We build robot bases and sell them from a catalogue to fire services, refineries and the firms that fit them out. Customers now want a battery-powered tracked chassis that can carry their equipment into explosive gas.

1. Volume is 150 a year. Making cost, bought parts included, should stay under €20,000.
2. It needs approval to Ex d [ib] IIC T6 Gb and IP67, at up to 40 °C ambient. Expect heat, water, dropped tools and rusty steel.
3. It carries 200 kg. Customers' equipment bolts to four M10 threads on 90 x 204 mm and needs 48 V at up to 20 A, 24 V and an isolated CAN link.
4. Fully loaded, it climbs a 25 degree ramp, reaches 1.2 m/s on the level and gets over a 150 mm kerb. It can pull 4.5 kN for short hauls.
5. It must fit 1,450 mm long, 1,000 mm wide and 500 mm high, at any track adjustment. Standing loaded, it keeps 90 mm under the belly.
6. Bare mass with battery is 450 kg at most, for our customers' tail lifts.
7. It runs at 48 V, to suit our chargers, with 4 kW of drive power. One charge gives 40 minutes of hard driving.
8. It needs towing points for 4.5 kN at both ends. It must hold itself on the ramp without power, yet be towable when its battery is dead.
9. Besides the main payload it carries a camera or lamp of up to 5 kg, held by M4 screws. Leave fixing points for covers and side skirts.
10. It is driven by radio, with a stop button and key switch on the machine.

We cut, bend, machine, weld and paint in house, on medium-sized machines. Regular suppliers cover castings, forgings, mouldings, gears, springs, heat treatment, large machining, circuit boards and certified electrical fittings.

---

**What the brief comes to**

The hull must contain a gas explosion. I assume a reference pressure of 1 MPa and a test at 1.5 MPa. My mass estimate is 510 kg, so the loaded machine weighs 710 kg. On 30 degrees, which leaves margin over the ramp asked for, gravity takes 710 x 9.81 x 0.5 = 3.5 kN. Rolling at 5% of the ground load adds 0.3, which makes 3.8 kN.

**1. A box that holds an explosion**

The hull is welded from 9.53 mm S355 plate. Aluminium would be lighter, but it softens near a fire and can spark against rusty steel. A casting needs a large pattern and cores for 150 hulls a year, and its joints still need machining. Cut and bent plate serves the cost aim.

The battery bay's floor spans about 300 mm. Bare, it would see 0.497 x 1 x 300² / 9.53² = 490 MPa, against a yield of 355. A grid cut from 15.88 plate therefore stiffens it with four stringers, 45 wide at a pitch of 120. At the test pressure each stringer, with its strip of floor, carries 180 N/mm: 180 x 300² / 12 / 6,010 = 225 MPa. In the drive bay a keel ties floor, end walls and deck together.

**2. Two bays and two lids**

One lid over everything would need a middle about 36 mm thick to match the bending stress of the drive lid, and would weigh about 138 kg. Two lids weigh 82 kg. They are 12 mm thick over the decks and 19.05 or 25.4 in the middle.

Each lid has a spigot with a gap of 0.1. The flame path, from the spigot's end to the sealing cord, is 26 mm on the battery lid and 33 on the drive lid. Screws of class 12.9 stand at a pitch of 90. On the drive lid they average 516² x 1 / 24 = 11 kN. Prying raises the worst to an estimated 28 kN, and at the test pressure that becomes 1.5 x 28 = 42 kN. M8 would yield at 40, so the drive lid has M10, which yield at 58 x 1.1 = 64 kN. They reach 13 into the deck, where 12 of full thread yields at about 0.7 x 3.14 x 10 x 12 x 0.58 x 345 = 53 kN. The battery lid's screws average 516 x 336 x 1 / 20 = 8.7 kN. With the same share of prying the worst sees 33 at the test pressure. M8 bear that, but they reach only 8 into the deck, where 7 of full thread yields at about 0.7 x 3.14 x 8 x 7 x 0.58 x 345 = 25 kN. Before release they must become M8 x 25, whose 12 of full thread yields at 42, in a battery deck 21 thick instead of 17. That adds 4 kg. All threads in the lids and under the lid screws are blind, so none opens the enclosure.

**3. Two motors in a narrow hull**

Motors in line with their sprockets would need about 2 x (235 + 150) = 770 mm across. The hull is 591 wide inside, and would be only 692 if the machine grew to the full 1,000. So the motors lie lengthwise, each with a 25:1 right-angle reducer.

| | Rated | Peak |
|---|---|---|
| Motor torque | 6.4 N m | 11.3 N m |
| Sprocket torque, at 92% efficiency | 147 N m | 260 N m |
| Pull of both tracks, at 73 mm radius | 4.0 kN | 7.1 kN |

The reducer is rated for 260 N m, and the drivers limit the motor to that. Rated speed gives 0.9 m/s. Field weakening to 4,500 rpm gives 1.38 m/s on the level. Each motor's brake holds 10 x 25 = 250 N m at the sprocket; the 30 degree slope needs 127.

**4. Track pull kept off the reducer**

At peak, the pull and the track's own tension load a sprocket with about 4.8 kN. Hung on the reducer, that would tilt it with 4.8 x 136 = 650 N m. Instead the 42CrMo4 output shaft runs in two 6208 bearings, 62 mm apart, in a flanged cartridge. The outer one sees 4.8 x 105 / 62 = 8.1 kN, well inside its static rating of about 19.

Between the bearings, a bronze sleeve forms a flame path 42 mm long with 0.25 of play. Two keys hold the sprocket hub. Counted as one and a half, they bear 94 MPa at peak.

**5. Kerbs without hammering the joints**

Fixed wheels would be cheaper. But a 50 mm drop releases 710 x 9.81 x 0.05 = 350 J, and 3 mm of tyre squeeze would turn that into an average of 117 kN. Ten trailing arms give the wheels 38 to 52 mm of travel instead.

A short shock's spring pushes with 94 x 31 = 2.9 kN at the stop, and a polyurethane buffer adds about 200 x 10.5 = 2.1 kN. The buffer's rate must be measured on a sample.

The arms work between two 6.35 mm plates, 44 mm apart, that carry each side's running gear. Three M16 bolts hold each side to the hull. The idler's axle stands 267 mm up, and the track below it leans forward by about 30 degrees to meet a kerb.

**6. A track that changes length**

Moving arms make slack. A 29 N/mm spring, set at 1,230 N, drives the idler forward by up to 30 mm and takes up 46 mm of slack. In reverse the track pulls the idler back, and a solid stem stops it after 4 mm. An M16 screw resets the spring's seat as the track wears.

**7. Energy, heat and wiring**

A bought 48 V, 100 Ah pack fills the front bay. Drives and payload together draw 115 A, which gives 52 minutes. If a fifth of the charge heats about 287 kg of hull and lids, they warm by 0.2 x 4.8 x 3.6e6 / (287 x 460) = 26 K. From 40 °C that makes 66 on average, and T6 allows a surface of 85 °C. The hottest spots, near drivers and motors, and the pack's own temperature aren't shown yet and need a heat run. The servo drivers sit on a steel pad welded to the floor. The motors lose heat through aluminium saddles.

Cables leave the battery bay through four potted bushings. Of the four sockets between the lids, three serve the payload. The fourth takes outside 24 V to release the brakes for towing.

**Making**

- Hull plates, carrier plates and arms: laser cut. The tub is bent five times.
- Decks and lids: laser or plasma cut, then milled. The decks are welded in thick and faced to 17 and 22.5 mm, because welding distorts the joint faces.
- Welded hull: too large for our own mill, so our supplier for large machining finishes it on a portal mill with an angle head. It stands on three pads under its belly, drawn down by the tow lugs and rear guards. In this one clamping the decks are milled from above, the rear entries are tapped, and the drive seats and carrier bosses, welded in with 2 mm of stock, are cut from both sides. The keel bars the way from seat to seat, so the face for each reducer is cut from behind, by a head put on the boring bar through the lid opening.
- Wheel discs, axles, hubs and cartridges: turned.
- Idler slides and roller stands: milled aluminium, shielded from knocks by the discs and plates beside them.
- Tyres: cured onto their discs.
- Bought: motors, reducers, drivers, pack, tracks, dampers, bearings and certified fittings.

**Assembly and service**

1. Weld the hull, relieve its stresses, machine it, pressure test it and paint it with the joints masked.
2. Fit the bushings, sockets and motor saddles. Lower each gear motor in, slide it back and out to its seat and screw it on from outside.
3. Push in the cartridges from outside and fit the sprockets.
4. Fit the rear fittings, drivers, tray and wiring, then strap down the battery.
5. Build each side's running gear on its outer plate, close it with the inner plate and bolt it on.
6. Draw the idlers back, lever on the tracks and tension them.
7. Lay the cords and close the lids, then add handles, posts, bracket and shackles.

The camera bracket covers one drive lid screw, so it comes off before that lid.

**Check against the brief**

| Need | Verdict |
|---|---|
| Cost | Not costed, so €20,000 isn't shown: suppliers' prices and our hours must be added up before release. Plate work and bought drive units serve it |
| Ex d [ib] IIC T6 Gb, IP67 | Not met until the battery lid's screws reach deeper and that bay's side walls are stiffened, then to be tested: the hull at 1.5 MPa, the lid joints in a type test for IIC, surface heat at 40 °C, impact, and IP67 by immersion |
| Payload 200 kg, its threads and supplies | Provided; strength to be proved by a load test |
| 25 degree ramp | Met by calculation, since 30 degrees takes 3.8 of 4.0 kN |
| 1.2 m/s | Met by calculation, 1.38 |
| 150 mm kerb | To be tested |
| Pull 4.5 kN | Met forwards for short hauls: with 0.35 of rolling it takes 4.9 of the 7.1 at peak, if the ground grips with 4.5 / 6.97 = 0.65 of the laden weight. How long the motors bear it is to be measured. In reverse to be tested, since the pull then bends the idler slides |
| Size | Met: about 1,300 of 1,450 long with idlers fully forward, 899 of 1,000 wide, 427 of 500 high |
| Belly clearance 90 mm | Met by estimate: 115 less 15 of settling is 100 |
| Mass 450 kg | Missed: about 510 |
| 48 V, 4 kW, 40 minutes | Met by calculation: two motors of 2 kW, and 52 minutes on a full charge; 40 take 77 of the 100 Ah |
| Towing points 4.5 kN | Met: 4,500 / (17 x 19.05) = 14 MPa at a front lug's hole; the rear eyes have a larger section |
| Holding and dead towing | Met: brakes of 250 N m a side, released from outside |
| Camera or lamp, covers, skirts | Met: four M4 clearance holes, 14 posts, 8 skirt bars |
| Radio, stop button, key switch | Met: receiver on the tray; antenna, button and switch on the rear wall |

The excess mass is the price of a steel pressure box. A tail lift made for 450 kg could drop the machine, so at least 64 kg must come off before release, the thicker battery deck included, and it is still open where. It has to be worked out which parts can be lighter while the hull still bears 1.5 MPa; the model still has the excess mass, and the short screws and thin deck of the battery lid. Nor do the battery bay's side walls bear that pressure yet. Taken as rectangles of 218 x 419, they see 0.49 x 1.5 x 218² / 9.53² = 385 MPa at their edges and yield at 355. Before release they need ribs or thicker plate, whose weight must be saved as well; then the pressure test decides.

design.py (build123d, millimetres) builds the pieces and their assembly, and ends with product, the parts list, where each made piece names the folder of its shop programs. Its other words: bodies: what moves as one, the first standing still; joins: how the copies of a body hold; joints: a tree, each at 0 in the pose drawn; stops: copies that meet at the end of a range; loops: pins that close a linkage; couples: gears, screws, belts and cables; rolls: how it runs on the floor; springs: their two ends; cables: drawn only; order: each copy with the way it comes from, and how far; show: about six seconds of the product at work; along: threaded on before the wire is fixed; carries: the load of its use; yearly: how many are made in a year; spec: the ratings, loads, sizes and flows of such a product; drives: what moves each axis; tools: tool points with their payload. Part 1 of 3:

FILE: design.py
"""Explosion-proof tracked robot chassis: welded hull, two track drives, ten sprung wheel stations."""
import functools
import math

from build123d import *

# x runs across, y along (the shackles are at the front, -y), z up.

SIDES = (-1, 1)
SIDE_NAME = {-1: "left", 1: "right"}
PITCH = {3: 0.5, 4: 0.7, 5: 0.8, 6: 1, 8: 1.25, 10: 1.5, 12: 1.75, 16: 2}  # ISO 261 coarse
CLEAR = {3: 3.4, 4: 4.5, 5: 5.5, 6: 6.6, 8: 9, 10: 11, 12: 13, 16: 17}  # clearance drills
CORE = {3: 2.5, 4: 3.3, 5: 4.2, 6: 5, 8: 6.8, 10: 8.5, 12: 10.2, 16: 14}  # tap drills
SUNK = 2.24  # ISO 10642 head over thread
FINE = 1.5  # pitch of all cable entries, IEC 60423
LEAD = 0.5  # lead-in chamfers
EDGE, DECK_CORNER_R = 0.4, 1  # cut edges that a hand meets are broken

# Hull
HULL_W = 610
WALL = 9.53
HULL_BEND_R = 22
FRONT_Y, STEP_Y, DECK_END_Y = -578, -140, 530
REAR_Y, TAIL_Y = 606, 515
NOSE_Z = 215
BELLY_Z, BELLY_FRONT_Y, BELLY_REAR_Y, STERN_Z = 115, -459, 535, 175
BATTERY_DECK_Z, DRIVE_DECK_Z = 360, 325
BATTERY_PLATE, DRIVE_PLATE = 19.05, 25.4  # each bay's deck and lid are cut from one plate
BATTERY_DECK_T, DRIVE_DECK_T = 17, 22.5  # what is left when the welded hull has been faced
INNER_X = HULL_W / 2 - WALL
FLOOR_Z = BELLY_Z + WALL
BATTERY_RIM_Z, DRIVE_RIM_Z = BATTERY_DECK_Z - BATTERY_DECK_T, DRIVE_DECK_Z - DRIVE_DECK_T
TUB_LINE = [(FRONT_Y, BATTERY_RIM_Z), (FRONT_Y, NOSE_Z), (BELLY_FRONT_Y, BELLY_Z), (BELLY_REAR_Y, BELLY_Z),
            (REAR_Y, STERN_Z), (REAR_Y, DRIVE_RIM_Z), (TAIL_Y, DRIVE_RIM_Z)]
RIB_L, RIB_W, RIB_T = 590, 38.1, 15.88
KEEL_Z, KEEL_POST_W, KEEL_SPLAY, NOTCH_PLAY = 216, 40, 50, 0.5
KEEL_WINDOW, KEEL_WINDOW_D = (-92, 200), 40  # for cables
BEAM_Y, BEAM_L, BEAM_W, BEAM_H = 474, 2 * INNER_X, 19.05, 22.225
STRAP_YS = (-425, -285)
STRINGERS, STRINGER_PITCH, STRINGER_W = 4, 120, 45
GRID_W, GRID_HEEL_W, GRID_R = 490, 20, 10  # the grid ends clear of the side plates' seams
TONGUE_POST_X, TONGUE_POST_Y = 45, 400
KEEL_RIB_YS = (275, TONGUE_POST_Y)
BENCH_Z = FLOOR_Z + RIB_T
LUG_X, LUG_Z, LUG_T, LUG_R, LUG_REACH, LUG_HOLE = 256, 321, 19.05, 15, 20, 13
SHACKLE_GAP, SHACKLE_BAR, SHACKLE_DROP, SHACKLE_PIN = 21, 10, 30, 12
GUARD_X, GUARD_Z, GUARD_H, GUARD_REACH, GUARD_T, GUARD_R, GUARD_EYE = 80, 231, 76, 52, 12.7, 22, 30

# Lids: a stepped flameproof joint with a gap of 0.1; from the spigot's end to the cord it is 33 long on the drive bay and 26 on the battery's
LID_PITCH, LID_EDGE, LID_T, CORNER_INSET = 90, 12, 12, 4
SPIGOT_GAP, OPENING_INSET, OPENING_R = 0.1, 32, 30
CORD_D, GROOVE_W, GROOVE_H, GROOVE_OUT = 3, 4, 2.3, 22
LID_COLUMNS = 6
BATTERY_LID_Y, BATTERY_LID_ROWS, BATTERY_LID_R = -345, 4, 12
DRIVE_LID_Y, DRIVE_LID_ROWS, DRIVE_LID_R = 220, 6, 25
BATTERY_SCREW, DRIVE_SCREW = 8, 10
BATTERY_THREAD, DRIVE_THREAD, POST_STUD = 9.9, 14, 10  # the blind holes keep 3 of metal under them, and 3.6 under M10
HANDLE_X, HANDLE_L, HANDLE_H, HANDLE_T, HANDLE_LEG, HANDLE_BAR, HANDLE_R = 254, 104, 35, 12.7, 14, 9, 10  # lid screws pass beside the bar
HANDLE_SEAT, HANDLE_SINK_D, HANDLE_THREAD = 25, 9.525, 6.2
HANDLE_SCREW = (HANDLE_L - HANDLE_LEG) / 2
RAIL_L, RAIL_W, RAIL_T, RAIL_Y, RAIL_SCREW = 120, 20, 7.94, 102, 45
PAYLOAD_SCREW, PAYLOAD_THREAD = 10, 14  # the payload's four M10 run on through the rails into the lid
FITTING_THREAD = 9.6
POST_X, POST_FRONT_Y, POST_AF = 299.5, -572.5, 11
BATTERY_POSTS = {15: [(s * x, POST_FRONT_Y) for s in SIDES for x in (165, 265)],
                 20: [(s * POST_X, -487) for s in SIDES], 30: [(s * POST_X, -166) for s in SIDES]}
DRIVE_POSTS = {65: [(s * POST_X, -17) for s in SIDES], 55: [(s * POST_X, 240) for s in SIDES],
               15: [(s * POST_X, 521) for s in SIDES]}
EARTHS = [(x, 517) for x in (-135, -95)]  # earth screws, behind the drive lid
ENTRY_XS, ENTRY_Y, ENTRY_D = {"release": -180, "48 V": -25, "24 V": 70, "CAN": 145}, -95, 20
ENTRY_THREAD, ENTRY_SEAL_T, ENTRY_LIFT = 15, 2, 1.7  # each entry squeezes its sealing washer by 15%

# Payload bracket on the drive lid; its sizes run from the toe of its cheeks
BRACKET_X, BRACKET_Y, BRACKET_W, BRACKET_L, BRACKET_H, BRACKET_TOE, BRACKET_SLOPE = 185, 372, 68, 130, 61, 6, 32
CHEEK_T, COVER_T, COVER_R = 12.7, 3.04, 4
CHEEK_X = (BRACKET_W - CHEEK_T) / 2
BRACKET_KNEE = (BRACKET_H - BRACKET_TOE) / math.tan(math.radians(BRACKET_SLOPE))
COVER_SCREWS, BACK_SCREWS, CHEEK_THREAD = (30, 90), (19, 51), 10.5
COVER_HOLES, COVER_HOLE_X = (22, 48), 10  # four free holes for M4 in the slope
FOOT_W, FOOT_L, FOOT_Y = 108, 118, 47
FOOT_SCREWS = [(s * 44, y) for s in SIDES for y in (8, 68)]
MAST_W, MAST_H, MAST_T, MAST_X, MAST_Z = 100, 72, 4.76, 15, 46
PEG_AT, PEG_D, PEG_H, PEG_SINK_D, PEG_SEAT = (171, 335), 22, 27, 11, 17
LID_TOP_Z = DRIVE_DECK_Z + LID_T
BRACKET_Z = LID_TOP_Z + RAIL_T

# Tracks and wheels; places are (y, z)
TRACK_X, TRACK_W, BELT_T, TREAD_H, TRACK_LINKS = 376, 110, 12, 10, 53
LINK_R, CORD_DEPTH, GROOVE_WIDE, GROOVE_DEEP, HORN_H, HORN_X = 8, 2, 24, 9, 12, 21
COG_R, COG_DEPTH = 5, CORD_DEPTH + HORN_H  # the cog of each link, which the sprocket drives
WHEEL_D, IDLER_D, ROLLER_D = 100, 124, 72
TYRE_SINK = 0.5  # tyres press into the track
WHEEL_Z = TREAD_H + BELT_T + WHEEL_D / 2 - TYRE_SINK
WHEELS = [(y, WHEEL_Z) for y in (-388, *(-152 + 200 * k for k in range(4)))]
IDLER, APPROACH, SPROCKET = (-527, 267), (-467, 110), (526, 226)
SUPPORTS = [(-232, 305), (225, 297)]
SPROCKET_TEETH, SPROCKET_PITCH_R, SPROCKET_TIP_R, SPROCKET_T = 9, 73, 79, 19.05
TOOTH_ROOT_R, TOOTH_FLANK = 7.5, 11  # a cog must rise 20 to clear a tooth, which takes 41 of slack
GAP = 44  # between the carrier plates, and the length of every hub and pin
TYRE_T, DISC_W, DISC_WEB, DISC_RIM_IN = 6, 22, 11, 40
IDLER_W, IDLER_WEB, IDLER_RIM_IN = 31, 20, 52
WHEEL_HOLES, IDLER_HOLES = (8, 33, 8), (12, 42, 12)  # count, radius, drill
CAP_D, CAP_H, CAP_HOLLOW_D, CAP_HOLLOW_H, CAP_SCREW_R = 52, 12, 32, 10, 21
ROLLER_W, ROLLER_WEB, ROLLER_SINK_D, ROLLER_CAP_T = 19, 10, 30, 3.04
B6204, B6002, B6208 = (20, 47, 14), (15, 32, 9), (40, 80, 18)  # ISO 15 bore, outside, width
CLIP_47, CLIP_32 = (49.5, 1.85, 1.75), (33.7, 1.3, 1.2)  # DIN 472 groove diameter and width, clip
SEAT_PLAY = 0.01  # the axles turn, so the inner rings are tight (k6) and the outer rings slide in (H7)
WHEEL_AXLE = dict(bearing=B6204, collar=26, web=DISC_WEB, thread=17, pitch=1, end=42.7, socket=8)
ROLLER_AXLE = dict(bearing=B6002, collar=19, web=ROLLER_WEB, thread=12, pitch=1, end=40.6, socket=5)
RING_NUTS = {17: (28, 8.7, 4), 12: (21, 7.6, 3)}  # GUK self-locking nuts: outside, height, slot
RELIEF_W = 2.5
SOCKET_H, SOCKET_DRILL_H, SOCKET_OVER = 6, 9, 0.2  # a hex key in the axle's end holds it against its nut
WHEEL_HUB_D, ROLLER_HUB_D = 58, 42

# Suspension; an arm's sizes run from its pivot
ARM_T, ARM_HALF, ARM_RING_R, ARM_EYE_R, ARM_SWING = 12.7, 17, 28, 12, 25
ARM_KNEES = ((7, -61), *[(10, -59)] * 3, (16, -98))  # each arm bends round the end of its shock
ARM_WHEEL = (95, -125)
FRONT_PIVOT, REAR_PIVOT = (-455, 172), (350, 183)
PIVOTS = [FRONT_PIVOT, *((y - ARM_WHEEL[0], z - ARM_WHEEL[1]) for y, z in WHEELS[1:-1]), REAR_PIVOT]
BOSS_D, BOSS_L, BUSH_D, BUSH_L, PIVOT_PIN_D, PIVOT_BORE = 40, 38.6, 30, 20, 25, 12.3  # bushes to ISO 2795
BUSH_FLANGE_D, BUSH_FLANGE_T, BUSH_GRIP = 35, 2.5, 0.05
STOP_R, STOP_PLAY, TUBE_D, TUBE_BORE, TAIL_R = 38, 0.35, 12, 8.4, 17
STOP_ANGLES = (55, 145, 145, 145, 145)
ARM_EYES = ((26, -46), *[(28, -45)] * 3, (52, -90))
SHOCK_ANGLES = (44, 43, 43, 43, 86)
SHOCK_EYE_R, DAMPER_D, ROD_D, SEAT_T, FORK_EYE = 11, 22, 10, 4, 28
# The empty chassis stands 7 below its rebound stops, and 200 kg lower it by 8 more. Laden, the rated pull or a slope of 30 degrees turns an
# end arm by 22 degrees at most. At the bump stop a shock bears 5 kN, 2.9 in its spring and 2.1 in its buffer, and the ten carry 3 times
# the laden weight. The shot-peened wire works between 210 and 820 MPa: a safety of 1.16 or more against fatigue, were every stroke a full one.
SHOCK = dict(eyes=148, stroke=23, coils=8, preload=8)  # 94 N/mm
REAR_SHOCK = dict(eyes=182, stroke=30, coils=11, preload=11.5)  # 68 N/mm on a longer lever
SHOCKS = (*[SHOCK] * 4, REAR_SHOCK)
SPRING_D, SPRING_WIRE, SPRING_FROM = 42.5, 7.5, 13  # from the upper eye
BUFFER_D, BUFFER_BORE, BUFFER_L, BUFFER_SQUEEZE = 22, 9.6, 35, 10.5  # a second spring at the end of the stroke, squeezed by 30%
FORK_D, FORK_W, FORK_GAP, FORK_PILOT_D, FORK_PILOT_L, FORK_ROOT, EYE_HOLE = 32, 24.5, 13.5, 27, 8, 9, 10.1
EYE_PIN_D, EYE_PIN_L, EYE_PIN_THREAD, EYE_BUSH_D, EYE_BUSH_L = 10, 25, 13, 12, 12  # ISO 7379 in an ISO 3547 bush
CARRIER_T, CARRIER_LOW, CARRIER_TOP, CARRIER_NOSE_Z, CARRIER_END_Y = 6.35, 207, 266, 315, 446
CARRIER_X = GAP / 2 + CARRIER_T
MOUNTS = [(-300, 246), (-15, 240), (368, 240)]
MOUNT_D, MOUNT_PILOT_D, MOUNT_THREAD, SPACER_D = 40, 26, 24, 28
MOUNT_L = TRACK_X - CARRIER_X - HULL_W / 2
CARRIER_WINDOWS, WINDOW_D = [(-172, 230), (172, 226)], 20
SKIRT_BARS, BAR_SQUARE, BAR_L, BAR_THREAD = [(-404, 218), (-212, 224), (-66, 248), (134, 248)], 19.05, 45, 14
BRIDGE_Y, BRIDGE_L, BRIDGE_T, BRIDGE_PITCH, BRIDGE_HOLE = -42, 185, 3.04, 45, 22
STAND_FEET, STAND_FOOT_R, STAND_HEAD_R, STAND_WAYS = ((6, -52), (30, -52)), 10, 22, (1, -1)

# Tensioner; the slide's sizes run from the idler's axle. A spring drives the idler forward and takes up 46 of the slack that the
# arms make. The screw sets the spring's seat, whose stem stops the idler when the track's pull throws it back.
SLIDE_W, SLIDE_HEAD_R, SLIDE_BAR_R = 43.6, 30, 17
IDLER_TRAVEL, SCREW_TRAVEL, RECOIL = (-15, 30), (-35, 10), 4  # forward; the screw goes back to fit the track
GUIDES, GUIDE_D, GUIDE_PIN_D = [(-415, 257), (-372, 257)], 16, 15.9
SLIDE_LUG, SLIDE_FILLET_R = (32, 43), 7
RECOIL_D, RECOIL_WIRE, RECOIL_COILS, RECOIL_L, RECOIL_PRELOAD = 32, 5, 11, 85, 42  # 29 N/mm: 1230 N as set, 350 N full out
STEM_D, STEM_HEAD_L, STEM_THREAD, STEM_SCREWED, TENSION_SCREW_L = 21, 16, 15, 12, 100
BLOCK_Y, BLOCK_END_Y, BLOCK_Z, BLOCK_W, BLOCK_H, BLOCK_SLOT, TENON_L = -405, -330, 292, 57.15, 25.4, 33, 19
STEM_Y = IDLER[0] + SLIDE_LUG[0] + RECOIL_L  # the face that the spring stands on
BLOCK_FLOOR_Y = STEM_Y + STEM_HEAD_L - SCREW_TRAVEL[0]

# Drive line; stations are distances from the middle of the hull
SEAT_X, SEAT_NECK_D, SEAT_FLANGE_X, SEAT_D, SEAT_PILOT_D, CARTRIDGE_FIT_D, SEAT_SCREW_R, SEAT_SCREW_THREAD = 240, 112, 271, 132, 102, 96, 59, 15.5
SEAT_WEB_T, SEAT_WELL_D, SEAT_WELL_H, REDUCER_PILOT_D, REDUCER_SCREW_R, REDUCER_THREAD = 9, 92, 7, 56, 38, 18
CARTRIDGE_X0, CARTRIDGE_X1, CARTRIDGE_D, FLANGE_D, FLANGE_T = 258, 350, 98, 136, 12
ORING_X, ORING_CORD, ORING_GROOVE_D, ORING_GROOVE_W = 298, 3, 91.2, 4.15
BEARING_XS, SHOULDER_D, END_PLAY = (262, 324), 70, 0.3
COVER_RING_X, COVER_RING_CORD, COVER_GROOVE_D, COVER_GROOVE_W = 346, 2, 76.8, 2.65
# The shaft's flame path lies between its bearings, 42 long (IEC 60079-1 allows 0.3 of play from 40 on); pressing closes the play to 0.25
SLEEVE_L, SLEEVE_RELIEF, JOURNAL_D, FLAME_PLAY, SLEEVE_GRIP = 43.5, 0.5, 48, 0.28, 0.04
JOURNAL_X = BEARING_XS[0] + B6208[2]
SEAL, SEAL_COVER_T, SEAL_SCREW_R, SEAL_THREAD = (40, 62, 7), 9, 44.5, 9  # DIN 3760 AS
SHAFT_X0, SHAFT_IN_D, SHAFT_STEP_X, SHAFT_OUT_D, SHAFT_THREAD = 165, 30, 260, 35, 24
HUB_X0, HUB_FLANGE_X, HUB_X1, HUB_PILOT_D, HUB_PILOT_PLAY, HUB_D, HUB_SCREW_R = 360, 396, 410, 54, 0.15, 92, 37
IN_KEY, OUT_KEY = (8, 7, 70, 4, 204), (10, 8, 45, 5, 384.5)  # DIN 6885 A width, height, length, depth, station
HUB_KEY_SPINS = (0, 180)  # two keys in the hub, of which one and a half count: 94 MPa at the peak torque, as on the reducer's key
END_WASHER_D, END_WASHER_T = 46, 4.76
MOTOR_X, MOTOR_SQUARE, MOTOR_L, MOTOR_PILOT_D, MOTOR_SCREW_R, MOTOR_SHAFT_D = 140, 130, 235, 110, 72.5, 22
MOTOR_FLANGE_T, MOTOR_SETBACK, REDUCER_D, REDUCER_END_X, PLANETS_X, RATIO = 12, 105, 100, 90, 195, 25
MOTOR_Y = SPROCKET[0] - MOTOR_SETBACK
MOTOR_RATED, MOTOR_PEAK, MOTOR_RPM, EFFICIENCY = 6.4, 11.3, 4500, 0.92  # the drivers limit the peak to what the reducer bears
SADDLE_W, SADDLE_L, SADDLE_H, SADDLE_Y, GAP_PAD_T = 50.8, 160, 19.05, sum(KEEL_RIB_YS) / 2, 2

# Electrics
BATTERY_W, BATTERY_H, BATTERY_Y0, BATTERY_Y1, SHELF_L, SHELF_H = 400, 195, -475, -240, 34, 110
PAD_T, PAD_SQUEEZE, STRAP_T, STRAP_W, STRAP_R, STRAP_SCREW_X, STRAP_END_X = 6, 2, 3.04, 40, 3, 218, 232
BATTERY_Z = BENCH_Z + PAD_T - PAD_SQUEEZE
BUSHING_XS, BUSHING_Z, BUSHING_D, BUSHING_BORE = {"plus": -205, "minus": 35, "charge": 78, "signal": 118}, 266, 25, 13
REAR_FITTINGS = {"Stop button": (-38, 252, 25), "Antenna": (38, 252, 20), "Key switch": (-38, 208, 25),
                 "Charge socket": (38, 208, 25)}  # x, z, thread
COOLER_W, COOLER_L, COOLER_Y = 470, 140, 65
DRIVER_X, DRIVER_W, DRIVER_L, DRIVER_H, DRIVER_FOOT_T = 120, 190, 130, 50, 5
DRIVER_SCREWS = [(i * 86, j * 50) for i in SIDES for j in SIDES]
TRAY_POSTS = [(s * 225, y) for s in SIDES for y in (40, 90)]
TONGUE_POSTS = [(s * TONGUE_POST_X, TONGUE_POST_Y) for s in SIDES]
TRAY_POST_H, TRAY_T, TRAY_W, TRAY_Y0, TRAY_Y1, TONGUE_W, TONGUE_Y1 = 80, 4.76, 470, -6, 150, 120, 415
TRAY_Z = BENCH_Z + TRAY_POST_H + TRAY_T
EAR, EAR_T, TERMINAL_L = 12, 3, 8
TRAY_UNITS = {"Contactor": ((-185, 65), (60, 70, 66)), "Fuse": ((-95, 65), (60, 70, 44)), "Minus post": ((14, 45), (36, 40, 44)),
              "Converter": ((0, 205), (84, 90, 32)), "Receiver": ((0, 310), (60, 44, 24)), "Barrier": ((206, 65), (24, 90, 55))}  # place, size
BOARD_AT, BOARD_W, BOARD_L, BOARD_T, BOARD_POST_H = (120, 72), 140, 100, 1.6, 10
BOARD_HOLES = [(i * 65, j * 45) for i in SIDES for j in SIDES]
BOARD_PLUGS = {"contactor": (-50, 40), "left brake": (-33, 40), "right brake": (-20, 40), "supply": (-4, 40), "stop": (14, 40),
               "receiver": (31, 40), "barrier": (48, 40), "release": (-48, -40), "payload": (-35, -40), "left driver": (-19, -40),
               "battery": (1, -40), "right driver": (21, -40), "key": (40, -40)}
BOARD_Z = TRAY_Z + BOARD_POST_H


# ---------------------------------------------------------------- geometry
def polar(r, degrees, about=(0, 0)):
    return about[0] + r * math.cos(math.radians(degrees)), about[1] + r * math.sin(math.radians(degrees))


def plus(a, b, times=1):
    return a[0] + times * b[0], a[1] + times * b[1]


def heading(a, b):
    return math.degrees(math.atan2(b[1] - a[1], b[0] - a[0]))


def circle_of(count, r, start=0):
    return [polar(r, start + 360 * k / count) for k in range(count)]


def turns(line):
    """The angle by which a polyline turns left at each corner."""
    ways = [heading(a, b) for a, b in zip(line, line[1:])]
    return [(b - a + 180) % 360 - 180 for a, b in zip(ways, ways[1:])]


def inset(line, by):
    """The parallel to a polyline, on its left."""
    ways = [heading(a, b) for a, b in zip(line, line[1:])]
    corners = [polar(by / math.cos(math.radians(t / 2)), w + t / 2 + 90, p) for p, w, t in zip(line[1:], ways, turns(line))]
    return [polar(by, ways[0] + 90, line[0]), *corners, polar(by, ways[-1] + 90, line[-1])]


def bent_section(line, t, r):
    """Sheet of thickness t on the left of a polyline, bent with the inside radius r."""
    other = inset(line, t)
    with BuildSketch() as section:
        with BuildLine():
            FilletPolyline(*line, radius=[r + t * (a > 0) for a in turns(line)])
            FilletPolyline(*other, radius=[r + t * (a < 0) for a in turns(line)])
            Line(line[0], other[0])
            Line(line[-1], other[-1])
        make_face()
    return section.sketch


def wraps(circles):
    """For circles (centre, radius) listed anticlockwise: the angles at which a taut band meets and leaves each."""
    leave = [heading(a, b) - math.degrees(math.acos((r - q) / math.dist(a, b)))
             for (a, r), (b, q) in zip(circles, circles[1:] + circles[:1])]
    return [(leave[k - 1], leave[k - 1] + (leave[k] - leave[k - 1]) % 360) for k in range(len(circles))]


def band(circles, grow=0):
    """The face inside a taut band round circles."""
    arcs = [[polar(r + grow, angle, centre) for angle in (a, (a + b) / 2, b)] for (centre, r), (a, b) in zip(circles, wraps(circles))]
    with BuildSketch() as inside:
        with BuildLine():
            for arc, following in zip(arcs, arcs[1:] + arcs[:1]):
                ThreePointArc(*arc)
                Line(arc[2], following[0])
        make_face()
    return inside.sketch


def half_section(*corners):
    """The section of a turned piece from corners (diameter, z) or (diameter, z, chamfer)."""
    flat = [Vector(c[0] / 2, c[1]) for c in corners]
    points = []
    for k, (corner, p) in enumerate(zip(corners, flat)):
        neighbours = (flat[k - 1], flat[(k + 1) % len(flat)])
        points += [p + (q - p).normalized() * corner[2] for q in neighbours] if len(corner) > 2 else [p]
    with BuildSketch(Plane.XZ) as section:
        with BuildLine():
            Polyline(*points, close=True)
        make_face()
    return section.sketch


def drill_depth(d, thread):
    """Depth of the tap drill's full diameter under a blind thread."""
    return thread + 1.5 * PITCH[d] + 0.1


def drill_point(d, angle=118):
    return d / 2 / math.tan(math.radians(angle / 2))


def hexagon(flats, z0=0):
    with BuildSketch(Plane.XY.offset(z0)) as section:
        RegularPolygon(flats / 2, 6, major_radius=False)
    return section.sketch


@functools.cache
def blind_thread(d, thread):
    """What tap drill and tap take out, downward from z = 0."""
    deep = drill_depth(d, thread)
    with BuildPart() as hole:
        revolve(half_section((0, 0), (d, 0), (d, -thread), (CORE[d], -thread), (CORE[d], -deep), (0, -deep - drill_point(CORE[d]))))
    return hole.part


BLIND = {(d, thread): blind_thread(d, thread) for d, thread in (
    (BATTERY_SCREW, BATTERY_THREAD), (DRIVE_SCREW, DRIVE_THREAD), (8, DRIVE_THREAD), (5, HANDLE_THREAD), (6, FITTING_THREAD), (PAYLOAD_SCREW, PAYLOAD_THREAD), (5, CHEEK_THREAD),
    (16, MOUNT_THREAD), (8, BAR_THREAD), (16, STEM_THREAD), (8, SEAT_SCREW_THREAD), (4, SEAL_THREAD), (12, SHAFT_THREAD))}
UP = (Align.CENTER, Align.CENTER, Align.MIN)
DOWN = (Align.CENTER, Align.CENTER, Align.MAX)


def at_height(points, z):
    return [(x, y, z) for x, y in points]


def facing(origin, way):
    """A place whose z points the given way."""
    return Plane(origin, z_dir=way).location


def axial(x, place, way=1, spin=0):
    """A place (y, z) in the side view; the piece's z points along way * x."""
    return Plane((x, *place), x_dir=(0, 1, 0), z_dir=(way, 0, 0)).location * Rot(0, 0, spin)


STOPS = [polar(STOP_R, angle, pivot) for angle, pivot in zip(STOP_ANGLES, PIVOTS)]
LOWER_EYES = [plus(pivot, eye) for pivot, eye in zip(PIVOTS, ARM_EYES)]
UPPER_EYES = [polar(size["eyes"], angle, eye) for size, angle, eye in zip(SHOCKS, SHOCK_ANGLES, LOWER_EYES)]
STAND_BOLTS = [(y + way * u, z + v) for (y, z), way in zip(SUPPORTS, STAND_WAYS) for u, v in STAND_FEET]
CARRIER_BOLTS = STOPS + UPPER_EYES + GUIDES + STAND_BOLTS
CARTRIDGE_SCREWS, REDUCER_SCREWS = circle_of(6, SEAT_SCREW_R), circle_of(6, REDUCER_SCREW_R)
SEAL_SCREWS, HUB_SCREWS = circle_of(4, SEAL_SCREW_R, 45), circle_of(6, HUB_SCREW_R, 30)
MOTOR_SCREWS, CAP_SCREWS = circle_of(4, MOTOR_SCREW_R, 45), circle_of(4, CAP_SCREW_R, 45)
TRACK_CIRCLES = [(WHEELS[0], WHEEL_D / 2 - TYRE_SINK), (WHEELS[-1], WHEEL_D / 2 - TYRE_SINK), (SPROCKET, SPROCKET_PITCH_R - CORD_DEPTH),
                 (SUPPORTS[1], ROLLER_D / 2), (SUPPORTS[0], ROLLER_D / 2), (IDLER, IDLER_D / 2), (APPROACH, ROLLER_D / 2)]
SPROCKET_SPIN = sum(wraps(TRACK_CIRCLES)[2]) / 2  # one link lies in the middle of the wrap


def track_stations(offset=0):
    """Place and outward angle of each link on the cord line, shifted by offset pitches."""
    angles, legs = wraps(TRACK_CIRCLES), []
    for k, ((centre, r), (a, b)) in enumerate(zip(TRACK_CIRCLES, angles)):
        r += CORD_DEPTH
        following, q = TRACK_CIRCLES[(k + 1) % len(angles)]
        legs.append((math.radians(b - a) * r, centre, r, a, True))
        legs.append((math.dist(polar(r, b, centre), polar(q + CORD_DEPTH, b, following)), centre, r, b, False))
    length = sum(leg[0] for leg in legs)
    first = sum(leg[0] for leg in legs[:4]) + legs[4][0] / 2
    stations = []
    for link in range(TRACK_LINKS):
        s = (first + (link + offset) * length / TRACK_LINKS) % length
        for long, centre, r, angle, curved in legs:
            if s <= long:
                angle += math.degrees(s / r) * curved
                stations.append((polar(s * (not curved), angle + 90, polar(r, angle, centre)), angle))
                break
            s -= long
    return stations


def lid_screws(rows):
    """Screws round a lid, from its middle; those at the corners stand a little further in."""
    a, b = LID_COLUMNS / 2 * LID_PITCH, rows / 2 * LID_PITCH
    return ([(i * (a - CORNER_INSET), j * (b - CORNER_INSET)) for i in SIDES for j in SIDES]
            + [(k * LID_PITCH - a, j * b) for j in SIDES for k in range(1, LID_COLUMNS)]
            + [(i * a, k * LID_PITCH - b) for i in SIDES for k in range(1, rows)])


def opening(rows, grow=0):
    """Width, length and corner radius of a deck's opening."""
    return LID_COLUMNS * LID_PITCH + 2 * (grow - OPENING_INSET), rows * LID_PITCH + 2 * (grow - OPENING_INSET), OPENING_R + grow


def lid_outline(rows, corner):
    return LID_COLUMNS * LID_PITCH + 2 * LID_EDGE, rows * LID_PITCH + 2 * LID_EDGE, corner


def ear_holes(name):
    """The two screws of a unit on the tray, from its middle."""
    return [(0, way * (TRAY_UNITS[name][1][1] + EAR) / 2) for way in SIDES] if name in ("Receiver", "Converter", "Barrier") else \
        [(way * (TRAY_UNITS[name][1][0] + EAR) / 2, 0) for way in SIDES]


HANDLE_HOLES = [(i * HANDLE_X, j * HANDLE_SCREW) for i in SIDES for j in SIDES]
RAIL_HOLES = [(i * RAIL_SCREW, j * RAIL_Y) for j in SIDES for i in SIDES]
BRACKET_HOLES = [plus(p, (BRACKET_X, BRACKET_Y - DRIVE_LID_Y)) for p in FOOT_SCREWS]
SADDLE_SCREWS = [(0, y - SADDLE_Y) for y in KEEL_RIB_YS]
PEG_HOLE = plus(PEG_AT, (0, -DRIVE_LID_Y))
LID_FITTINGS = [(p, PAYLOAD_SCREW, PAYLOAD_THREAD) for p in RAIL_HOLES] + [(p, 6, FITTING_THREAD) for p in (*BRACKET_HOLES, PEG_HOLE)]
UNIT_HOLES = [plus(TRAY_UNITS[name][0], p) for name in TRAY_UNITS for p in ear_holes(name)]
BOARD_POSTS = [plus(BOARD_AT, p) for p in BOARD_HOLES]
DRIVER_HOLES = [plus((s * DRIVER_X, COOLER_Y), p) for s in SIDES for p in DRIVER_SCREWS]
COVER_LINE = [(0, BRACKET_TOE), (BRACKET_KNEE, BRACKET_H), (BRACKET_L, BRACKET_H)]
COVER_SPOTS = [polar(along, BRACKET_SLOPE, COVER_LINE[0]) for along in COVER_SCREWS]
SLOPE_NORMAL = polar(1, BRACKET_SLOPE + 90)
STRAP_TOP = BATTERY_Z + BATTERY_H - BENCH_Z
STRAP_LINE = [(-STRAP_END_X, 0), (-BATTERY_W / 2, 0), (-BATTERY_W / 2, STRAP_TOP), (BATTERY_W / 2, STRAP_TOP), (BATTERY_W / 2, 0), (STRAP_END_X, 0)]


# ---------------------------------------------------------------- hull
def tub_skin():
    """The outside of the tub in the side view."""
    with BuildLine(Plane.YZ) as skin:
        FilletPolyline(*TUB_LINE, radius=HULL_BEND_R + WALL)
    return skin.wire()


def make_tub():
    skin = tub_skin()
    with BuildPart() as tub:
        extrude(Plane.YZ * bent_section(TUB_LINE, WALL, HULL_BEND_R), HULL_W / 2, both=True)
        sides = tub.faces().filter_by(Axis.X).edges()
        chamfer([edge for edge in sides if skin.distance_to((0, (edge @ 0.5).Y, (edge @ 0.5).Z)) < EDGE], EDGE)
        for x, z, d in REAR_FITTINGS.values():  # tapped entries
            with Locations(facing((x, REAR_Y, z), (0, 1, 0))):
                Hole(d / 2, WALL + 1)
    return tub.part


def make_side_plate():
    inner = inset(TUB_LINE, WALL)
    with BuildPart() as plate:
        with BuildSketch():
            with BuildLine():
                FilletPolyline(*inner, radius=HULL_BEND_R)
                Polyline(inner[-1], (TAIL_Y, DRIVE_RIM_Z), (STEP_Y, DRIVE_RIM_Z), (STEP_Y, BATTERY_RIM_Z), inner[0])
            make_face()
        extrude(amount=WALL)
        with Locations(SPROCKET):
            Hole(SEAT_PILOT_D / 2 + 0.15)
            with Locations(*CARTRIDGE_SCREWS):
                Hole(CLEAR[8] / 2)
        with Locations(*MOUNTS):
            Hole(MOUNT_PILOT_D / 2 + 0.15)
    return plate.part


def make_bulkhead():
    with BuildPart() as plate:
        Box(2 * INNER_X, BATTERY_RIM_Z - FLOOR_Z, WALL, align=(Align.CENTER, Align.MIN, Align.MIN))
        with Locations(*[(x, BUSHING_Z - FLOOR_Z) for x in BUSHING_XS.values()]):
            Hole(BUSHING_D / 2)
    return plate.part


def deck(y0, y1, t, lid_y, rows, screw_d, thread, posts, entries=(), earths=()):
    """A deck plate, joint face at z = 0, origin in the middle of its opening. Its rim is broken, but not where it butts on the step."""
    with BuildPart() as plate:
        with Locations((0, (y0 + y1) / 2 - lid_y)):
            Box(HULL_W, y1 - y0, t, align=DOWN)
        open_to_hand = lambda edge: y0 != STEP_Y or edge.center().Y > y0 - lid_y + EDGE
        fillet(plate.edges().filter_by(Axis.Z).filter_by(open_to_hand), DECK_CORNER_R)
        chamfer(plate.edges().group_by(Axis.Z)[-1].filter_by(open_to_hand), EDGE)
        with BuildSketch():
            RectangleRounded(*opening(rows))
        extrude(amount=-t, mode=Mode.SUBTRACT)
        with BuildSketch():  # groove for the cord, outside the flame path
            RectangleRounded(*opening(rows, GROOVE_OUT + GROOVE_W / 2))
            RectangleRounded(*opening(rows, GROOVE_OUT - GROOVE_W / 2), mode=Mode.SUBTRACT)
        extrude(amount=-GROOVE_H, mode=Mode.SUBTRACT)
        with Locations(*lid_screws(rows)):
            add(BLIND[screw_d, thread], mode=Mode.SUBTRACT)
        for x, y in earths:
            with Locations((x, y - lid_y)):
                add(BLIND[8, thread], mode=Mode.SUBTRACT)
        with Locations(*[(x, y - lid_y) for spots in posts.values() for x, y in spots]):
            Hole(6 / 2)  # M6; each ends on a wall, between its inner and its outer seam
        for x in entries:
            with Locations((x, ENTRY_Y - lid_y)):
                Hole(ENTRY_D / 2)
    return plate.part


def make_battery_deck():
    return deck(FRONT_Y, STEP_Y, BATTERY_DECK_T, BATTERY_LID_Y, BATTERY_LID_ROWS, BATTERY_SCREW, BATTERY_THREAD, BATTERY_POSTS)


def make_drive_deck():
    return deck(STEP_Y, DECK_END_Y, DRIVE_DECK_T, DRIVE_LID_Y, DRIVE_LID_ROWS, DRIVE_SCREW, DRIVE_THREAD, DRIVE_POSTS, ENTRY_XS.values(), EARTHS)


def make_deck_beam():  # under the rear row of lid screws, from wall to wall
    with BuildPart() as beam:
        Box(BEAM_L, BEAM_W, BEAM_H, align=DOWN)
    return beam.part


def make_floor_rib():
    with BuildPart() as rib:
        Box(RIB_L, RIB_W, RIB_T, align=DOWN)
        with Locations(*[(s * x, 0) for s in SIDES for x in (TONGUE_POST_X, MOTOR_X)]):
            Hole(6 / 2)
    return rib.part


def make_floor_grid():
    """Stiffens the battery bay's floor against an explosion inside: stringers run from the nose's bend to a heel on the bulkhead,
    and two cross bars carry the pack and its straps. y as in the hull."""
    heel_y, to_heel = STEP_Y - WALL, (Align.CENTER, Align.MAX)
    with BuildPart() as grid:
        with BuildSketch() as bars:
            with Locations(*[(0, y) for y in STRAP_YS]):
                Rectangle(GRID_W, RIB_W)
            with Locations((0, heel_y)):
                Rectangle((STRINGERS - 1) * STRINGER_PITCH + STRINGER_W, GRID_HEEL_W, align=to_heel)
                with GridLocations(STRINGER_PITCH, 0, STRINGERS, 1):
                    Rectangle(STRINGER_W, heel_y - STRAP_YS[0], align=to_heel)
            fillet(bars.vertices().filter_by(lambda v: v.Y < heel_y - GRID_R), GRID_R)
        extrude(amount=-RIB_T)
        with Locations(*[(s * STRAP_SCREW_X, y) for s in SIDES for y in STRAP_YS]):
            Hole(8 / 2)
    return grid.part


def make_keel():  # against an explosion inside: halves the span of the drive bay's floor and end walls, and ties the deck to them
    stern = inset(TUB_LINE, WALL)[3:]
    knees = [(TAIL_Y - KEEL_SPLAY, KEEL_Z), (STEP_Y + KEEL_POST_W + KEEL_SPLAY, KEEL_Z)]
    post = (STEP_Y + KEEL_POST_W, DRIVE_RIM_Z)
    with BuildPart() as keel:
        with BuildSketch():
            with BuildLine():
                FilletPolyline((STEP_Y, FLOOR_Z), *stern, radius=HULL_BEND_R)
                FilletPolyline(stern[-1], *knees, post, radius=2 * HULL_BEND_R)
                Polyline(post, (STEP_Y, DRIVE_RIM_Z), (STEP_Y, FLOOR_Z))
            make_face()
            for y, wide in (*((y, RIB_W) for y in KEEL_RIB_YS), (COOLER_Y, COOLER_L)):
                with Locations((y, FLOOR_Z)):
                    Rectangle(wide + 2 * NOTCH_PLAY, 2 * RIB_T, mode=Mode.SUBTRACT)
        extrude(amount=RIB_T, dir=(0, 0, 1))
        with Locations(KEEL_WINDOW):
            Hole(KEEL_WINDOW_D / 2)
    return keel.part


def make_cooling_pad():  # leads the drivers' heat into the belly
    with BuildPart() as pad:
        with BuildSketch():
            RectangleRounded(COOLER_W, COOLER_L, 10)
        extrude(amount=-RIB_T)
        with Locations(*[(x, y - COOLER_Y) for x, y in DRIVER_HOLES + TRAY_POSTS]):
            Hole(6 / 2)
    return pad.part


def make_drive_seat():  # the reducer is screwed to its web from outside, through the cartridge's bore
    flange, wall, end, well = SEAT_FLANGE_X - SEAT_X, INNER_X - SEAT_X, HULL_W / 2 - SEAT_X, SEAT_WEB_T + SEAT_WELL_H
    with BuildPart() as seat:
        revolve(half_section((REDUCER_PILOT_D, 0, LEAD), (SEAT_NECK_D, 0, 1), (SEAT_NECK_D, flange), (SEAT_D, flange, 1), (SEAT_D, wall),
                             (SEAT_PILOT_D, wall), (SEAT_PILOT_D, end, LEAD), (CARTRIDGE_FIT_D, end, 1), (CARTRIDGE_FIT_D, well),
                             (SEAT_WELL_D, well), (SEAT_WELL_D, SEAT_WEB_T), (REDUCER_PILOT_D, SEAT_WEB_T)))
        with Locations(*at_height(CARTRIDGE_SCREWS, wall)):
            add(BLIND[8, SEAT_SCREW_THREAD], mode=Mode.SUBTRACT)
        with Locations(*REDUCER_SCREWS):
            Hole(CLEAR[8] / 2)
    return seat.part


def make_carrier_boss():
    with BuildPart() as boss:
        revolve(half_section((0, -WALL), (MOUNT_PILOT_D, -WALL, 1), (MOUNT_PILOT_D, 0), (MOUNT_D, 0), (MOUNT_D, MOUNT_L, 1), (0, MOUNT_L)))
        with Locations((0, 0, MOUNT_L)):
            add(BLIND[16, MOUNT_THREAD], mode=Mode.SUBTRACT)
    return boss.part


def make_tow_lug():
    with BuildPart() as lug:
        with BuildSketch():
            Circle(LUG_R)
            Rectangle(LUG_REACH, 2 * LUG_R, align=(Align.MIN, Align.CENTER))
        extrude(amount=LUG_T)
        Hole(LUG_HOLE / 2)
    return lug.part


def make_rear_guard():  # a pair flanks the rear fittings and stands 16 beyond them; its eye takes a tow shackle
    with BuildPart() as guard:
        with BuildSketch() as outline:
            Rectangle(GUARD_REACH, GUARD_H, align=(Align.MIN, Align.CENTER))
            fillet(outline.vertices().group_by(Axis.X)[-1], GUARD_R)
        extrude(amount=GUARD_T)
        with Locations((GUARD_EYE, 0)):
            Hole(LUG_HOLE / 2)
    return guard.part


# ---------------------------------------------------------------- lids and what stands on them
def lid(rows, corner, stock, screw_d, fittings=()):
    """A lid, with z = 0 on the joint face. fittings: place, thread and its depth."""
    with BuildPart() as plate:
        with BuildSketch():
            RectangleRounded(*lid_outline(rows, corner))
        extrude(amount=LID_T)
        chamfer(plate.edges().group_by(Axis.Z)[-1], LEAD)
        with BuildSketch():  # spigot
            RectangleRounded(*opening(rows, -SPIGOT_GAP))
        extrude(amount=LID_T - stock)
        chamfer(plate.edges().group_by(Axis.Z)[0], LEAD)
        with Locations(*lid_screws(rows)):
            Hole(CLEAR[screw_d] / 2)
        with Locations(*at_height(HANDLE_HOLES, LID_T)):
            add(BLIND[5, HANDLE_THREAD], mode=Mode.SUBTRACT)
        for spot, d, deep in fittings:
            with Locations((*spot, LID_T)):
                add(BLIND[d, deep], mode=Mode.SUBTRACT)
    return plate.part


def make_battery_lid():
    return lid(BATTERY_LID_ROWS, BATTERY_LID_R, BATTERY_PLATE, BATTERY_SCREW)


def make_drive_lid():
    return lid(DRIVE_LID_ROWS, DRIVE_LID_R, DRIVE_PLATE, DRIVE_SCREW, LID_FITTINGS)


def make_handle():
    with BuildPart() as handle:
        with BuildSketch() as loop:
            Rectangle(HANDLE_L, HANDLE_H, align=(Align.CENTER, Align.MIN))
            fillet(loop.vertices().group_by(Axis.Y)[-1], HANDLE_R)
            Rectangle(HANDLE_L - 2 * HANDLE_LEG, HANDLE_H - HANDLE_BAR, align=(Align.CENTER, Align.MIN), mode=Mode.SUBTRACT)
            fillet(loop.vertices().filter_by(lambda v: abs(v.Y - HANDLE_H + HANDLE_BAR) < 0.01), 5)
        extrude(amount=HANDLE_T)
        with Locations(*[facing((s * HANDLE_SCREW, HANDLE_H, HANDLE_T / 2), (0, 1, 0)) for s in SIDES]):
            CounterBoreHole(CLEAR[5] / 2, HANDLE_SINK_D / 2, HANDLE_H - HANDLE_SEAT)
    return handle.part


def make_payload_rail():
    with BuildPart() as rail:
        with BuildSketch():
            RectangleRounded(RAIL_L, RAIL_W, 2)
        extrude(amount=RAIL_T)
        with GridLocations(2 * RAIL_SCREW, 0, 2, 1):
            Hole(PAYLOAD_SCREW / 2)
    return rail.part


def make_bracket_foot():
    with BuildPart() as foot:
        with BuildSketch():
            with Locations((0, FOOT_Y)):
                RectangleRounded(FOOT_W, FOOT_L, 5)
        extrude(amount=RAIL_T)
        with Locations(*FOOT_SCREWS):
            Hole(CLEAR[6] / 2)
    return foot.part


def make_bracket_cheek():
    with BuildPart() as cheek:
        with BuildSketch():
            with BuildLine():
                FilletPolyline(*COVER_LINE, radius=COVER_R)
                Polyline(COVER_LINE[-1], (BRACKET_L, 0), (0, 0), COVER_LINE[0])
            make_face()
        extrude(amount=CHEEK_T, dir=(0, 0, 1))
        with Locations(*[facing((*p, CHEEK_T / 2), (*SLOPE_NORMAL, 0)) for p in COVER_SPOTS],
                       *[facing((BRACKET_L, v, CHEEK_T / 2), (1, 0, 0)) for v in BACK_SCREWS]):
            add(BLIND[5, CHEEK_THREAD], mode=Mode.SUBTRACT)
    return cheek.part


def make_bracket_cover():
    with BuildPart() as cover:
        extrude(Plane.YZ * bent_section(COVER_LINE, COVER_T, COVER_R), BRACKET_W / 2, both=True)
        with Locations(*[facing((s * CHEEK_X, *p), (0, *SLOPE_NORMAL)) for s in SIDES for p in COVER_SPOTS]):
            Hole(CLEAR[5] / 2, 2 * COVER_T)
        with Locations(*[facing((s * COVER_HOLE_X, *polar(along, BRACKET_SLOPE, COVER_LINE[0])), (0, *SLOPE_NORMAL)) for s in SIDES for along in COVER_HOLES]):
            Hole(CLEAR[4] / 2, 2 * COVER_T)
    return cover.part


def make_bracket_plate():
    with BuildPart() as plate:
        with BuildSketch():
            with Locations((MAST_X, MAST_Z)):
                RectangleRounded(MAST_W, MAST_H, 2)
        extrude(amount=MAST_T)
        with Locations(*[(s * CHEEK_X, v) for s in SIDES for v in BACK_SCREWS]):
            Hole(CLEAR[5] / 2)
    return plate.part


def make_bracket_peg():
    with BuildPart() as peg:
        revolve(half_section((CLEAR[6], 0), (PEG_D, 0, LEAD), (PEG_D, PEG_H, 1), (PEG_SINK_D, PEG_H), (PEG_SINK_D, PEG_SEAT), (CLEAR[6], PEG_SEAT)))
    return peg.part


# ---------------------------------------------------------------- carriers and arms
def make_carrier_plate():
    (front_y, front_z), (rear_y, rear_z) = FRONT_PIVOT, UPPER_EYES[-1]
    nose_y, ear_z = GUIDES[0][0] - 13, CARRIER_NOSE_Z
    nose = [(nose_y, ear_z), (nose_y, front_z + 64), (front_y - 24, front_z + 4), (front_y - 9, front_z - 23),
            (front_y + 17, front_z - 19), (front_y + 65, CARRIER_LOW)]
    lobes = [p for y, z in PIVOTS[1:] for p in ((y + z - CARRIER_LOW - 34, CARRIER_LOW), (y - 13, z - 19), (y + 13, z - 19),
                                                  (y - z + CARRIER_LOW + 34, CARRIER_LOW))]
    back = [(CARRIER_END_Y, CARRIER_LOW), (CARRIER_END_Y, CARRIER_TOP), (rear_y + 12, rear_z + 12), (rear_y - 12, rear_z + 12),
            (rear_y - 34, CARRIER_TOP), (nose_y + 79, CARRIER_TOP), (nose_y + 56, ear_z)]
    with BuildPart() as plate:
        with BuildSketch() as outline:
            Polygon(*nose, *lobes, *back, align=None)
            fillet(outline.vertices(), 10)
            with Locations(SUPPORTS[1]):
                Circle(ROLLER_D / 2 + 2, mode=Mode.SUBTRACT)
            with Locations((BLOCK_Y + TENON_L / 2, BLOCK_Z)):
                Rectangle(TENON_L + 0.4, BLOCK_H + 0.4, mode=Mode.SUBTRACT)
        extrude(amount=CARRIER_T)
        with Locations(*CARRIER_WINDOWS):
            Hole(WINDOW_D / 2)
        faces = plate.faces().filter_by(Axis.Z)
        windows = faces.edges().filter_by(lambda edge: edge.is_closed)
        chamfer([*windows, *(edge for face in faces for edge in face.outer_wire().edges())], EDGE)
        for spots, d in ((PIVOTS, PIVOT_BORE), (CARRIER_BOLTS, TUBE_BORE), (MOUNTS, CLEAR[16])):
            with Locations(*spots):
                Hole(d / 2)
    return plate.part


def make_carrier_bridge():
    with BuildPart() as bridge:
        Box(2 * CARRIER_X, BRIDGE_L, BRIDGE_T, align=UP)
        with GridLocations(0, BRIDGE_PITCH, 1, 4):
            Hole(BRIDGE_HOLE / 2)
    return bridge.part


def make_skirt_bar():
    with BuildPart() as bar:
        Box(BAR_SQUARE, BAR_SQUARE, BAR_L, align=UP)
        with Locations((0, 0, BAR_L)):
            add(BLIND[8, BAR_THREAD], mode=Mode.SUBTRACT)
    return bar.part

def arm(station):
    """The plate of a swing arm: ring for the boss, slotted tail for the stop, eye for the shock, saddles for the hubs."""
    wheel, roller = plus(WHEELS[station], PIVOTS[station], -1), plus(APPROACH, PIVOTS[station], -1)
    ends = [polar(STOP_R, STOP_ANGLES[station] - swing) for swing in (ARM_SWING, 0)]
    knee, eye, short = ARM_KNEES[station], ARM_EYES[station], math.degrees(STOP_PLAY / STOP_R)
    with BuildPart() as plate:
        with BuildSketch():
            add(band([((0, 0), ARM_RING_R), (ends[0], TAIL_R), (ends[1], TAIL_R)]))
            add(band([((0, 0), BOSS_D / 2), (knee, ARM_HALF)]))
            add(band([(knee, ARM_HALF), (wheel, 22)]))
            add(band([(knee, ARM_EYE_R), (eye, ARM_EYE_R)]))
            if station == 0:
                add(band([((0, 0), 18), (roller, 15)]))
                add(band([(roller, 12), (wheel, 12)]))
                Polygon((0, 0), roller, wheel, knee, align=None)
                with Locations(roller):
                    Circle(ROLLER_HUB_D / 2, mode=Mode.SUBTRACT)
            with Locations(wheel):
                Circle(WHEEL_HUB_D / 2, mode=Mode.SUBTRACT)
            Circle(BOSS_D / 2 + 0.1, mode=Mode.SUBTRACT)
            SlotArc(Edge.make_circle(STOP_R, start_angle=STOP_ANGLES[station] - ARM_SWING + short, end_angle=STOP_ANGLES[station] - short),
                    GUIDE_PIN_D + 2 * STOP_PLAY, mode=Mode.SUBTRACT)
        extrude(amount=ARM_T)
        with Locations(eye):
            Hole(EYE_BUSH_D / 2)
    return plate.part


def make_front_arm():
    return arm(0)


def make_swing_arm():
    return arm(1)


def make_rear_arm():
    return arm(4)


def tube(d, bore, length, lead=LEAD):
    """A turned sleeve with chamfered ends, its middle at z = 0."""
    with BuildPart() as sleeve:
        revolve(half_section((bore, -length / 2, lead), (d, -length / 2, lead), (d, length / 2, lead), (bore, length / 2, lead)))
    return sleeve.part


def clip_station(bearing):
    """From the middle of a hub to the face of the circlip that its bearing stands on."""
    return GAP / 2 - bearing[2]


def seat_bore(bearing):
    return bearing[1] + SEAT_PLAY


def hub(d, bearing, clip):
    bore = seat_bore(bearing)
    with BuildPart() as shell:
        revolve(half_section((bore, -GAP / 2, LEAD), (d, -GAP / 2, LEAD), (d, GAP / 2, LEAD), (bore, GAP / 2, LEAD)))
        with Locations(*[(0, 0, s * (clip_station(bearing) - clip[1] / 2)) for s in SIDES]):
            Cylinder(clip[0] / 2, clip[1], mode=Mode.SUBTRACT)
    return shell.part


def make_wheel_hub():
    return hub(WHEEL_HUB_D, B6204, CLIP_47)


def make_roller_hub():
    return hub(ROLLER_HUB_D, B6002, CLIP_32)


def make_pivot_boss():
    return tube(BOSS_D, BUSH_D, BOSS_L)


def make_pivot_pin():  # e8 in the bushes
    return tube(PIVOT_PIN_D - 0.05, PIVOT_BORE, GAP)


def make_spacer_tube():  # carries a shock's upper eye
    return tube(TUBE_D, TUBE_BORE, GAP, 0.3)


def make_guide_pin():  # stands in the slot of an arm or of an idler slide, and ends its travel
    return tube(GUIDE_PIN_D, TUBE_BORE, GAP)


def make_mount_spacer():
    return tube(SPACER_D, CLEAR[16], GAP)


def coil(d, wire, length):
    with BuildPart() as spring:
        Cylinder(d / 2, length, align=UP)
        Hole(d / 2 - wire)
    return spring.part


def spring_end(size):
    """From a shock's upper eye to the fork's seat."""
    return size["eyes"] - FORK_EYE


def damper_length(size):
    """From a shock's upper eye to the face that the buffer meets."""
    return spring_end(size) - FORK_PILOT_L - BUFFER_L + BUFFER_SQUEEZE - size["stroke"]


def make_shock_spring():
    return coil(SPRING_D, SPRING_WIRE, spring_end(SHOCK) - SPRING_FROM)


def make_rear_spring():
    return coil(SPRING_D, SPRING_WIRE, spring_end(REAR_SHOCK) - SPRING_FROM)


def make_recoil_spring():
    return coil(RECOIL_D, RECOIL_WIRE, RECOIL_L)


def make_shock_fork():  # screws onto the damper's rod; the spring stands on z = 0
    end = FORK_EYE + SHOCK_EYE_R
    with BuildPart() as fork:
        revolve(half_section((ROD_D, -FORK_PILOT_L), (FORK_PILOT_D, -FORK_PILOT_L, 1), (FORK_PILOT_D, 0), (SPRING_D, 0), (SPRING_D, SEAT_T),
                             (FORK_D, SEAT_T), (FORK_D, end, 2), (0, end), (0, FORK_ROOT), (ROD_D, FORK_ROOT)))
        with Locations((0, 0, FORK_ROOT)):
            Box(FORK_GAP, FORK_D, end, align=UP, mode=Mode.SUBTRACT)
            with GridLocations(FORK_W + FORK_D, 0, 2, 1):
                Box(FORK_D, FORK_D, end, align=UP, mode=Mode.SUBTRACT)
        with Locations(facing((0, 0, FORK_EYE), (1, 0, 0))):
            Hole(EYE_HOLE / 2)
    return fork.part


def make_bump_buffer():  # polyurethane of 90 Shore A, about 200 N/mm; it bulges to 26.5 inside the spring
    with BuildPart() as buffer:
        Cylinder(BUFFER_D / 2, BUFFER_L, align=DOWN)
        Hole(BUFFER_BORE / 2)
    return buffer.part


def bearing_block(outline, width, bearing, clip):
    """A milled block with a through bore and two circlip grooves at its origin, its middle at z = 0."""
    with BuildPart() as block:
        extrude(outline, width / 2, both=True)
        add(revolved_bore(seat_bore(bearing), width), mode=Mode.SUBTRACT)
        with Locations(*[(0, 0, s * (clip_station(bearing) - clip[1] / 2)) for s in SIDES]):
            Cylinder(clip[0] / 2, clip[1], mode=Mode.SUBTRACT)
    return block.part


def revolved_bore(d, length):
    """A bore with a lead-in at each end."""
    mouth = d + 2 * LEAD
    with BuildPart() as bore:
        revolve(half_section((0, -length / 2), (mouth, -length / 2), (d, LEAD - length / 2), (d, length / 2 - LEAD), (mouth, length / 2), (0, length / 2)))
    return bore.part


def make_roller_stand():
    with BuildSketch() as outline:
        add(band([((0, 0), STAND_HEAD_R), *((p, STAND_FOOT_R) for p in STAND_FEET)]))
        with Locations(*STAND_FEET):
            Circle(TUBE_BORE / 2, mode=Mode.SUBTRACT)
    return bearing_block(outline.sketch, GAP, B6002, CLIP_32)


def make_idler_slide():
    (y0, v), (y1, _) = (plus(p, (travel - IDLER[0], -IDLER[1])) for p, travel in zip(GUIDES, IDLER_TRAVEL))
    lug, top, bar = *SLIDE_LUG, v - SLIDE_BAR_R
    with BuildSketch() as outline:
        add(band([((0, 0), SLIDE_HEAD_R), ((lug - 2, top - 2), 2), ((SLIDE_HEAD_R / 2, top - 2), 2)]))
        with Locations((lug, v)):
            Rectangle(lug / 2, top - 2 - v, align=(Align.MAX, Align.MIN))
        with Locations((0, v)):
            SlotCenterPoint((y1 / 2, 0), (y1, 0), 2 * SLIDE_BAR_R)
        fillet(outline.vertices().sort_by_distance((math.sqrt(SLIDE_HEAD_R ** 2 - bar ** 2), bar))[0], SLIDE_FILLET_R)
        with Locations((lug + SLIDE_FILLET_R, v + SLIDE_BAR_R)):  # relief under the spring's seat
            Circle(SLIDE_FILLET_R, mode=Mode.SUBTRACT)
        with Locations(((y0 + y1) / 2, v)):
            SlotCenterToCenter(y1 - y0 - GUIDE_D + GUIDE_PIN_D, GUIDE_D, mode=Mode.SUBTRACT)
    return bearing_block(outline.sketch, SLIDE_W, B6204, CLIP_47)


def make_recoil_stem():  # screwed fast onto the tension screw; the spring stands on z = 0
    tip = RECOIL - RECOIL_L
    with BuildPart() as stem:
        revolve(half_section((0, tip), (STEM_D, tip, 2), (STEM_D, 0), (RECOIL_D, 0, LEAD), (RECOIL_D, STEM_HEAD_L, LEAD), (0, STEM_HEAD_L)))
        with Locations((0, 0, STEM_HEAD_L)):
            add(BLIND[16, STEM_THREAD], mode=Mode.SUBTRACT)
    return stem.part


def make_tension_block():  # a yoke round the stem's head, open to the front; its tenons lie in the carrier plates
    front, length = (Align.CENTER, Align.MIN), BLOCK_END_Y - BLOCK_Y
    with BuildPart() as block:
        with BuildSketch():
            Rectangle(GAP, length, align=front)
            Rectangle(BLOCK_W, TENON_L, align=front)
            Rectangle(BLOCK_SLOT, BLOCK_FLOOR_Y - BLOCK_Y, align=front, mode=Mode.SUBTRACT)
        extrude(amount=BLOCK_H / 2, both=True)
        with Locations(facing((0, length, 0), (0, 1, 0))):
            Hole(16 / 2)
    return block.part


# ---------------------------------------------------------------- wheels
def axle(bearing, collar, web, thread, pitch, end, socket):
    """Collar between the bearings, k6 seats, a slip seat for each disc, a fine thread with its relief, and a hex socket in each end."""
    inner, shoulder = clip_station(bearing), GAP / 2 + web - RELIEF_W - 0.5
    relief, drill, floor = thread - 1.5 * pitch, socket + SOCKET_OVER, end - SOCKET_DRILL_H
    half = [(collar, inner), (bearing[0] + 0.01, inner), (bearing[0] + 0.01, GAP / 2), (bearing[0] - 0.03, GAP / 2),
            (bearing[0] - 0.03, shoulder, LEAD), (relief, shoulder), (relief, shoulder + RELIEF_W), (thread, shoulder + RELIEF_W),
            (thread, end, 1), (drill, end), (drill, floor), (0, floor - drill_point(drill, 140))]
    with BuildPart() as shaft:
        revolve(half_section(*[(c[0], -c[1], *c[2:]) for c in half[::-1]], *half))
        for way in SIDES:
            extrude(hexagon(socket, way * end), -way * SOCKET_H, mode=Mode.SUBTRACT)
    return shaft.part


def make_wheel_axle():
    return axle(**WHEEL_AXLE)


def make_roller_axle():
    return axle(**ROLLER_AXLE)


def disc(d, width, steps, bearing, holes=None):
    """One of a pair of wheel discs; z = 0 bears on the inner ring. steps: diameter and floor of each recess in its face."""
    nose = bearing[0] + (bearing[1] - bearing[0]) // 4
    with BuildPart() as wheel:
        revolve(half_section((bearing[0], 0, LEAD), (nose, 0), (nose, 1), (d, 1, LEAD), (d, width, LEAD), (steps[0][0], width, LEAD),
                             *[corner for (a, z), (b, _) in zip(steps, [*steps[1:], bearing[:2]]) for corner in ((a, z), (b, z))]))
        with Locations(*CAP_SCREWS):
            Hole(5 / 2)
        if holes:
            with PolarLocations(holes[1], holes[0], 180 / holes[0]):
                Hole(holes[2] / 2)
    return wheel.part
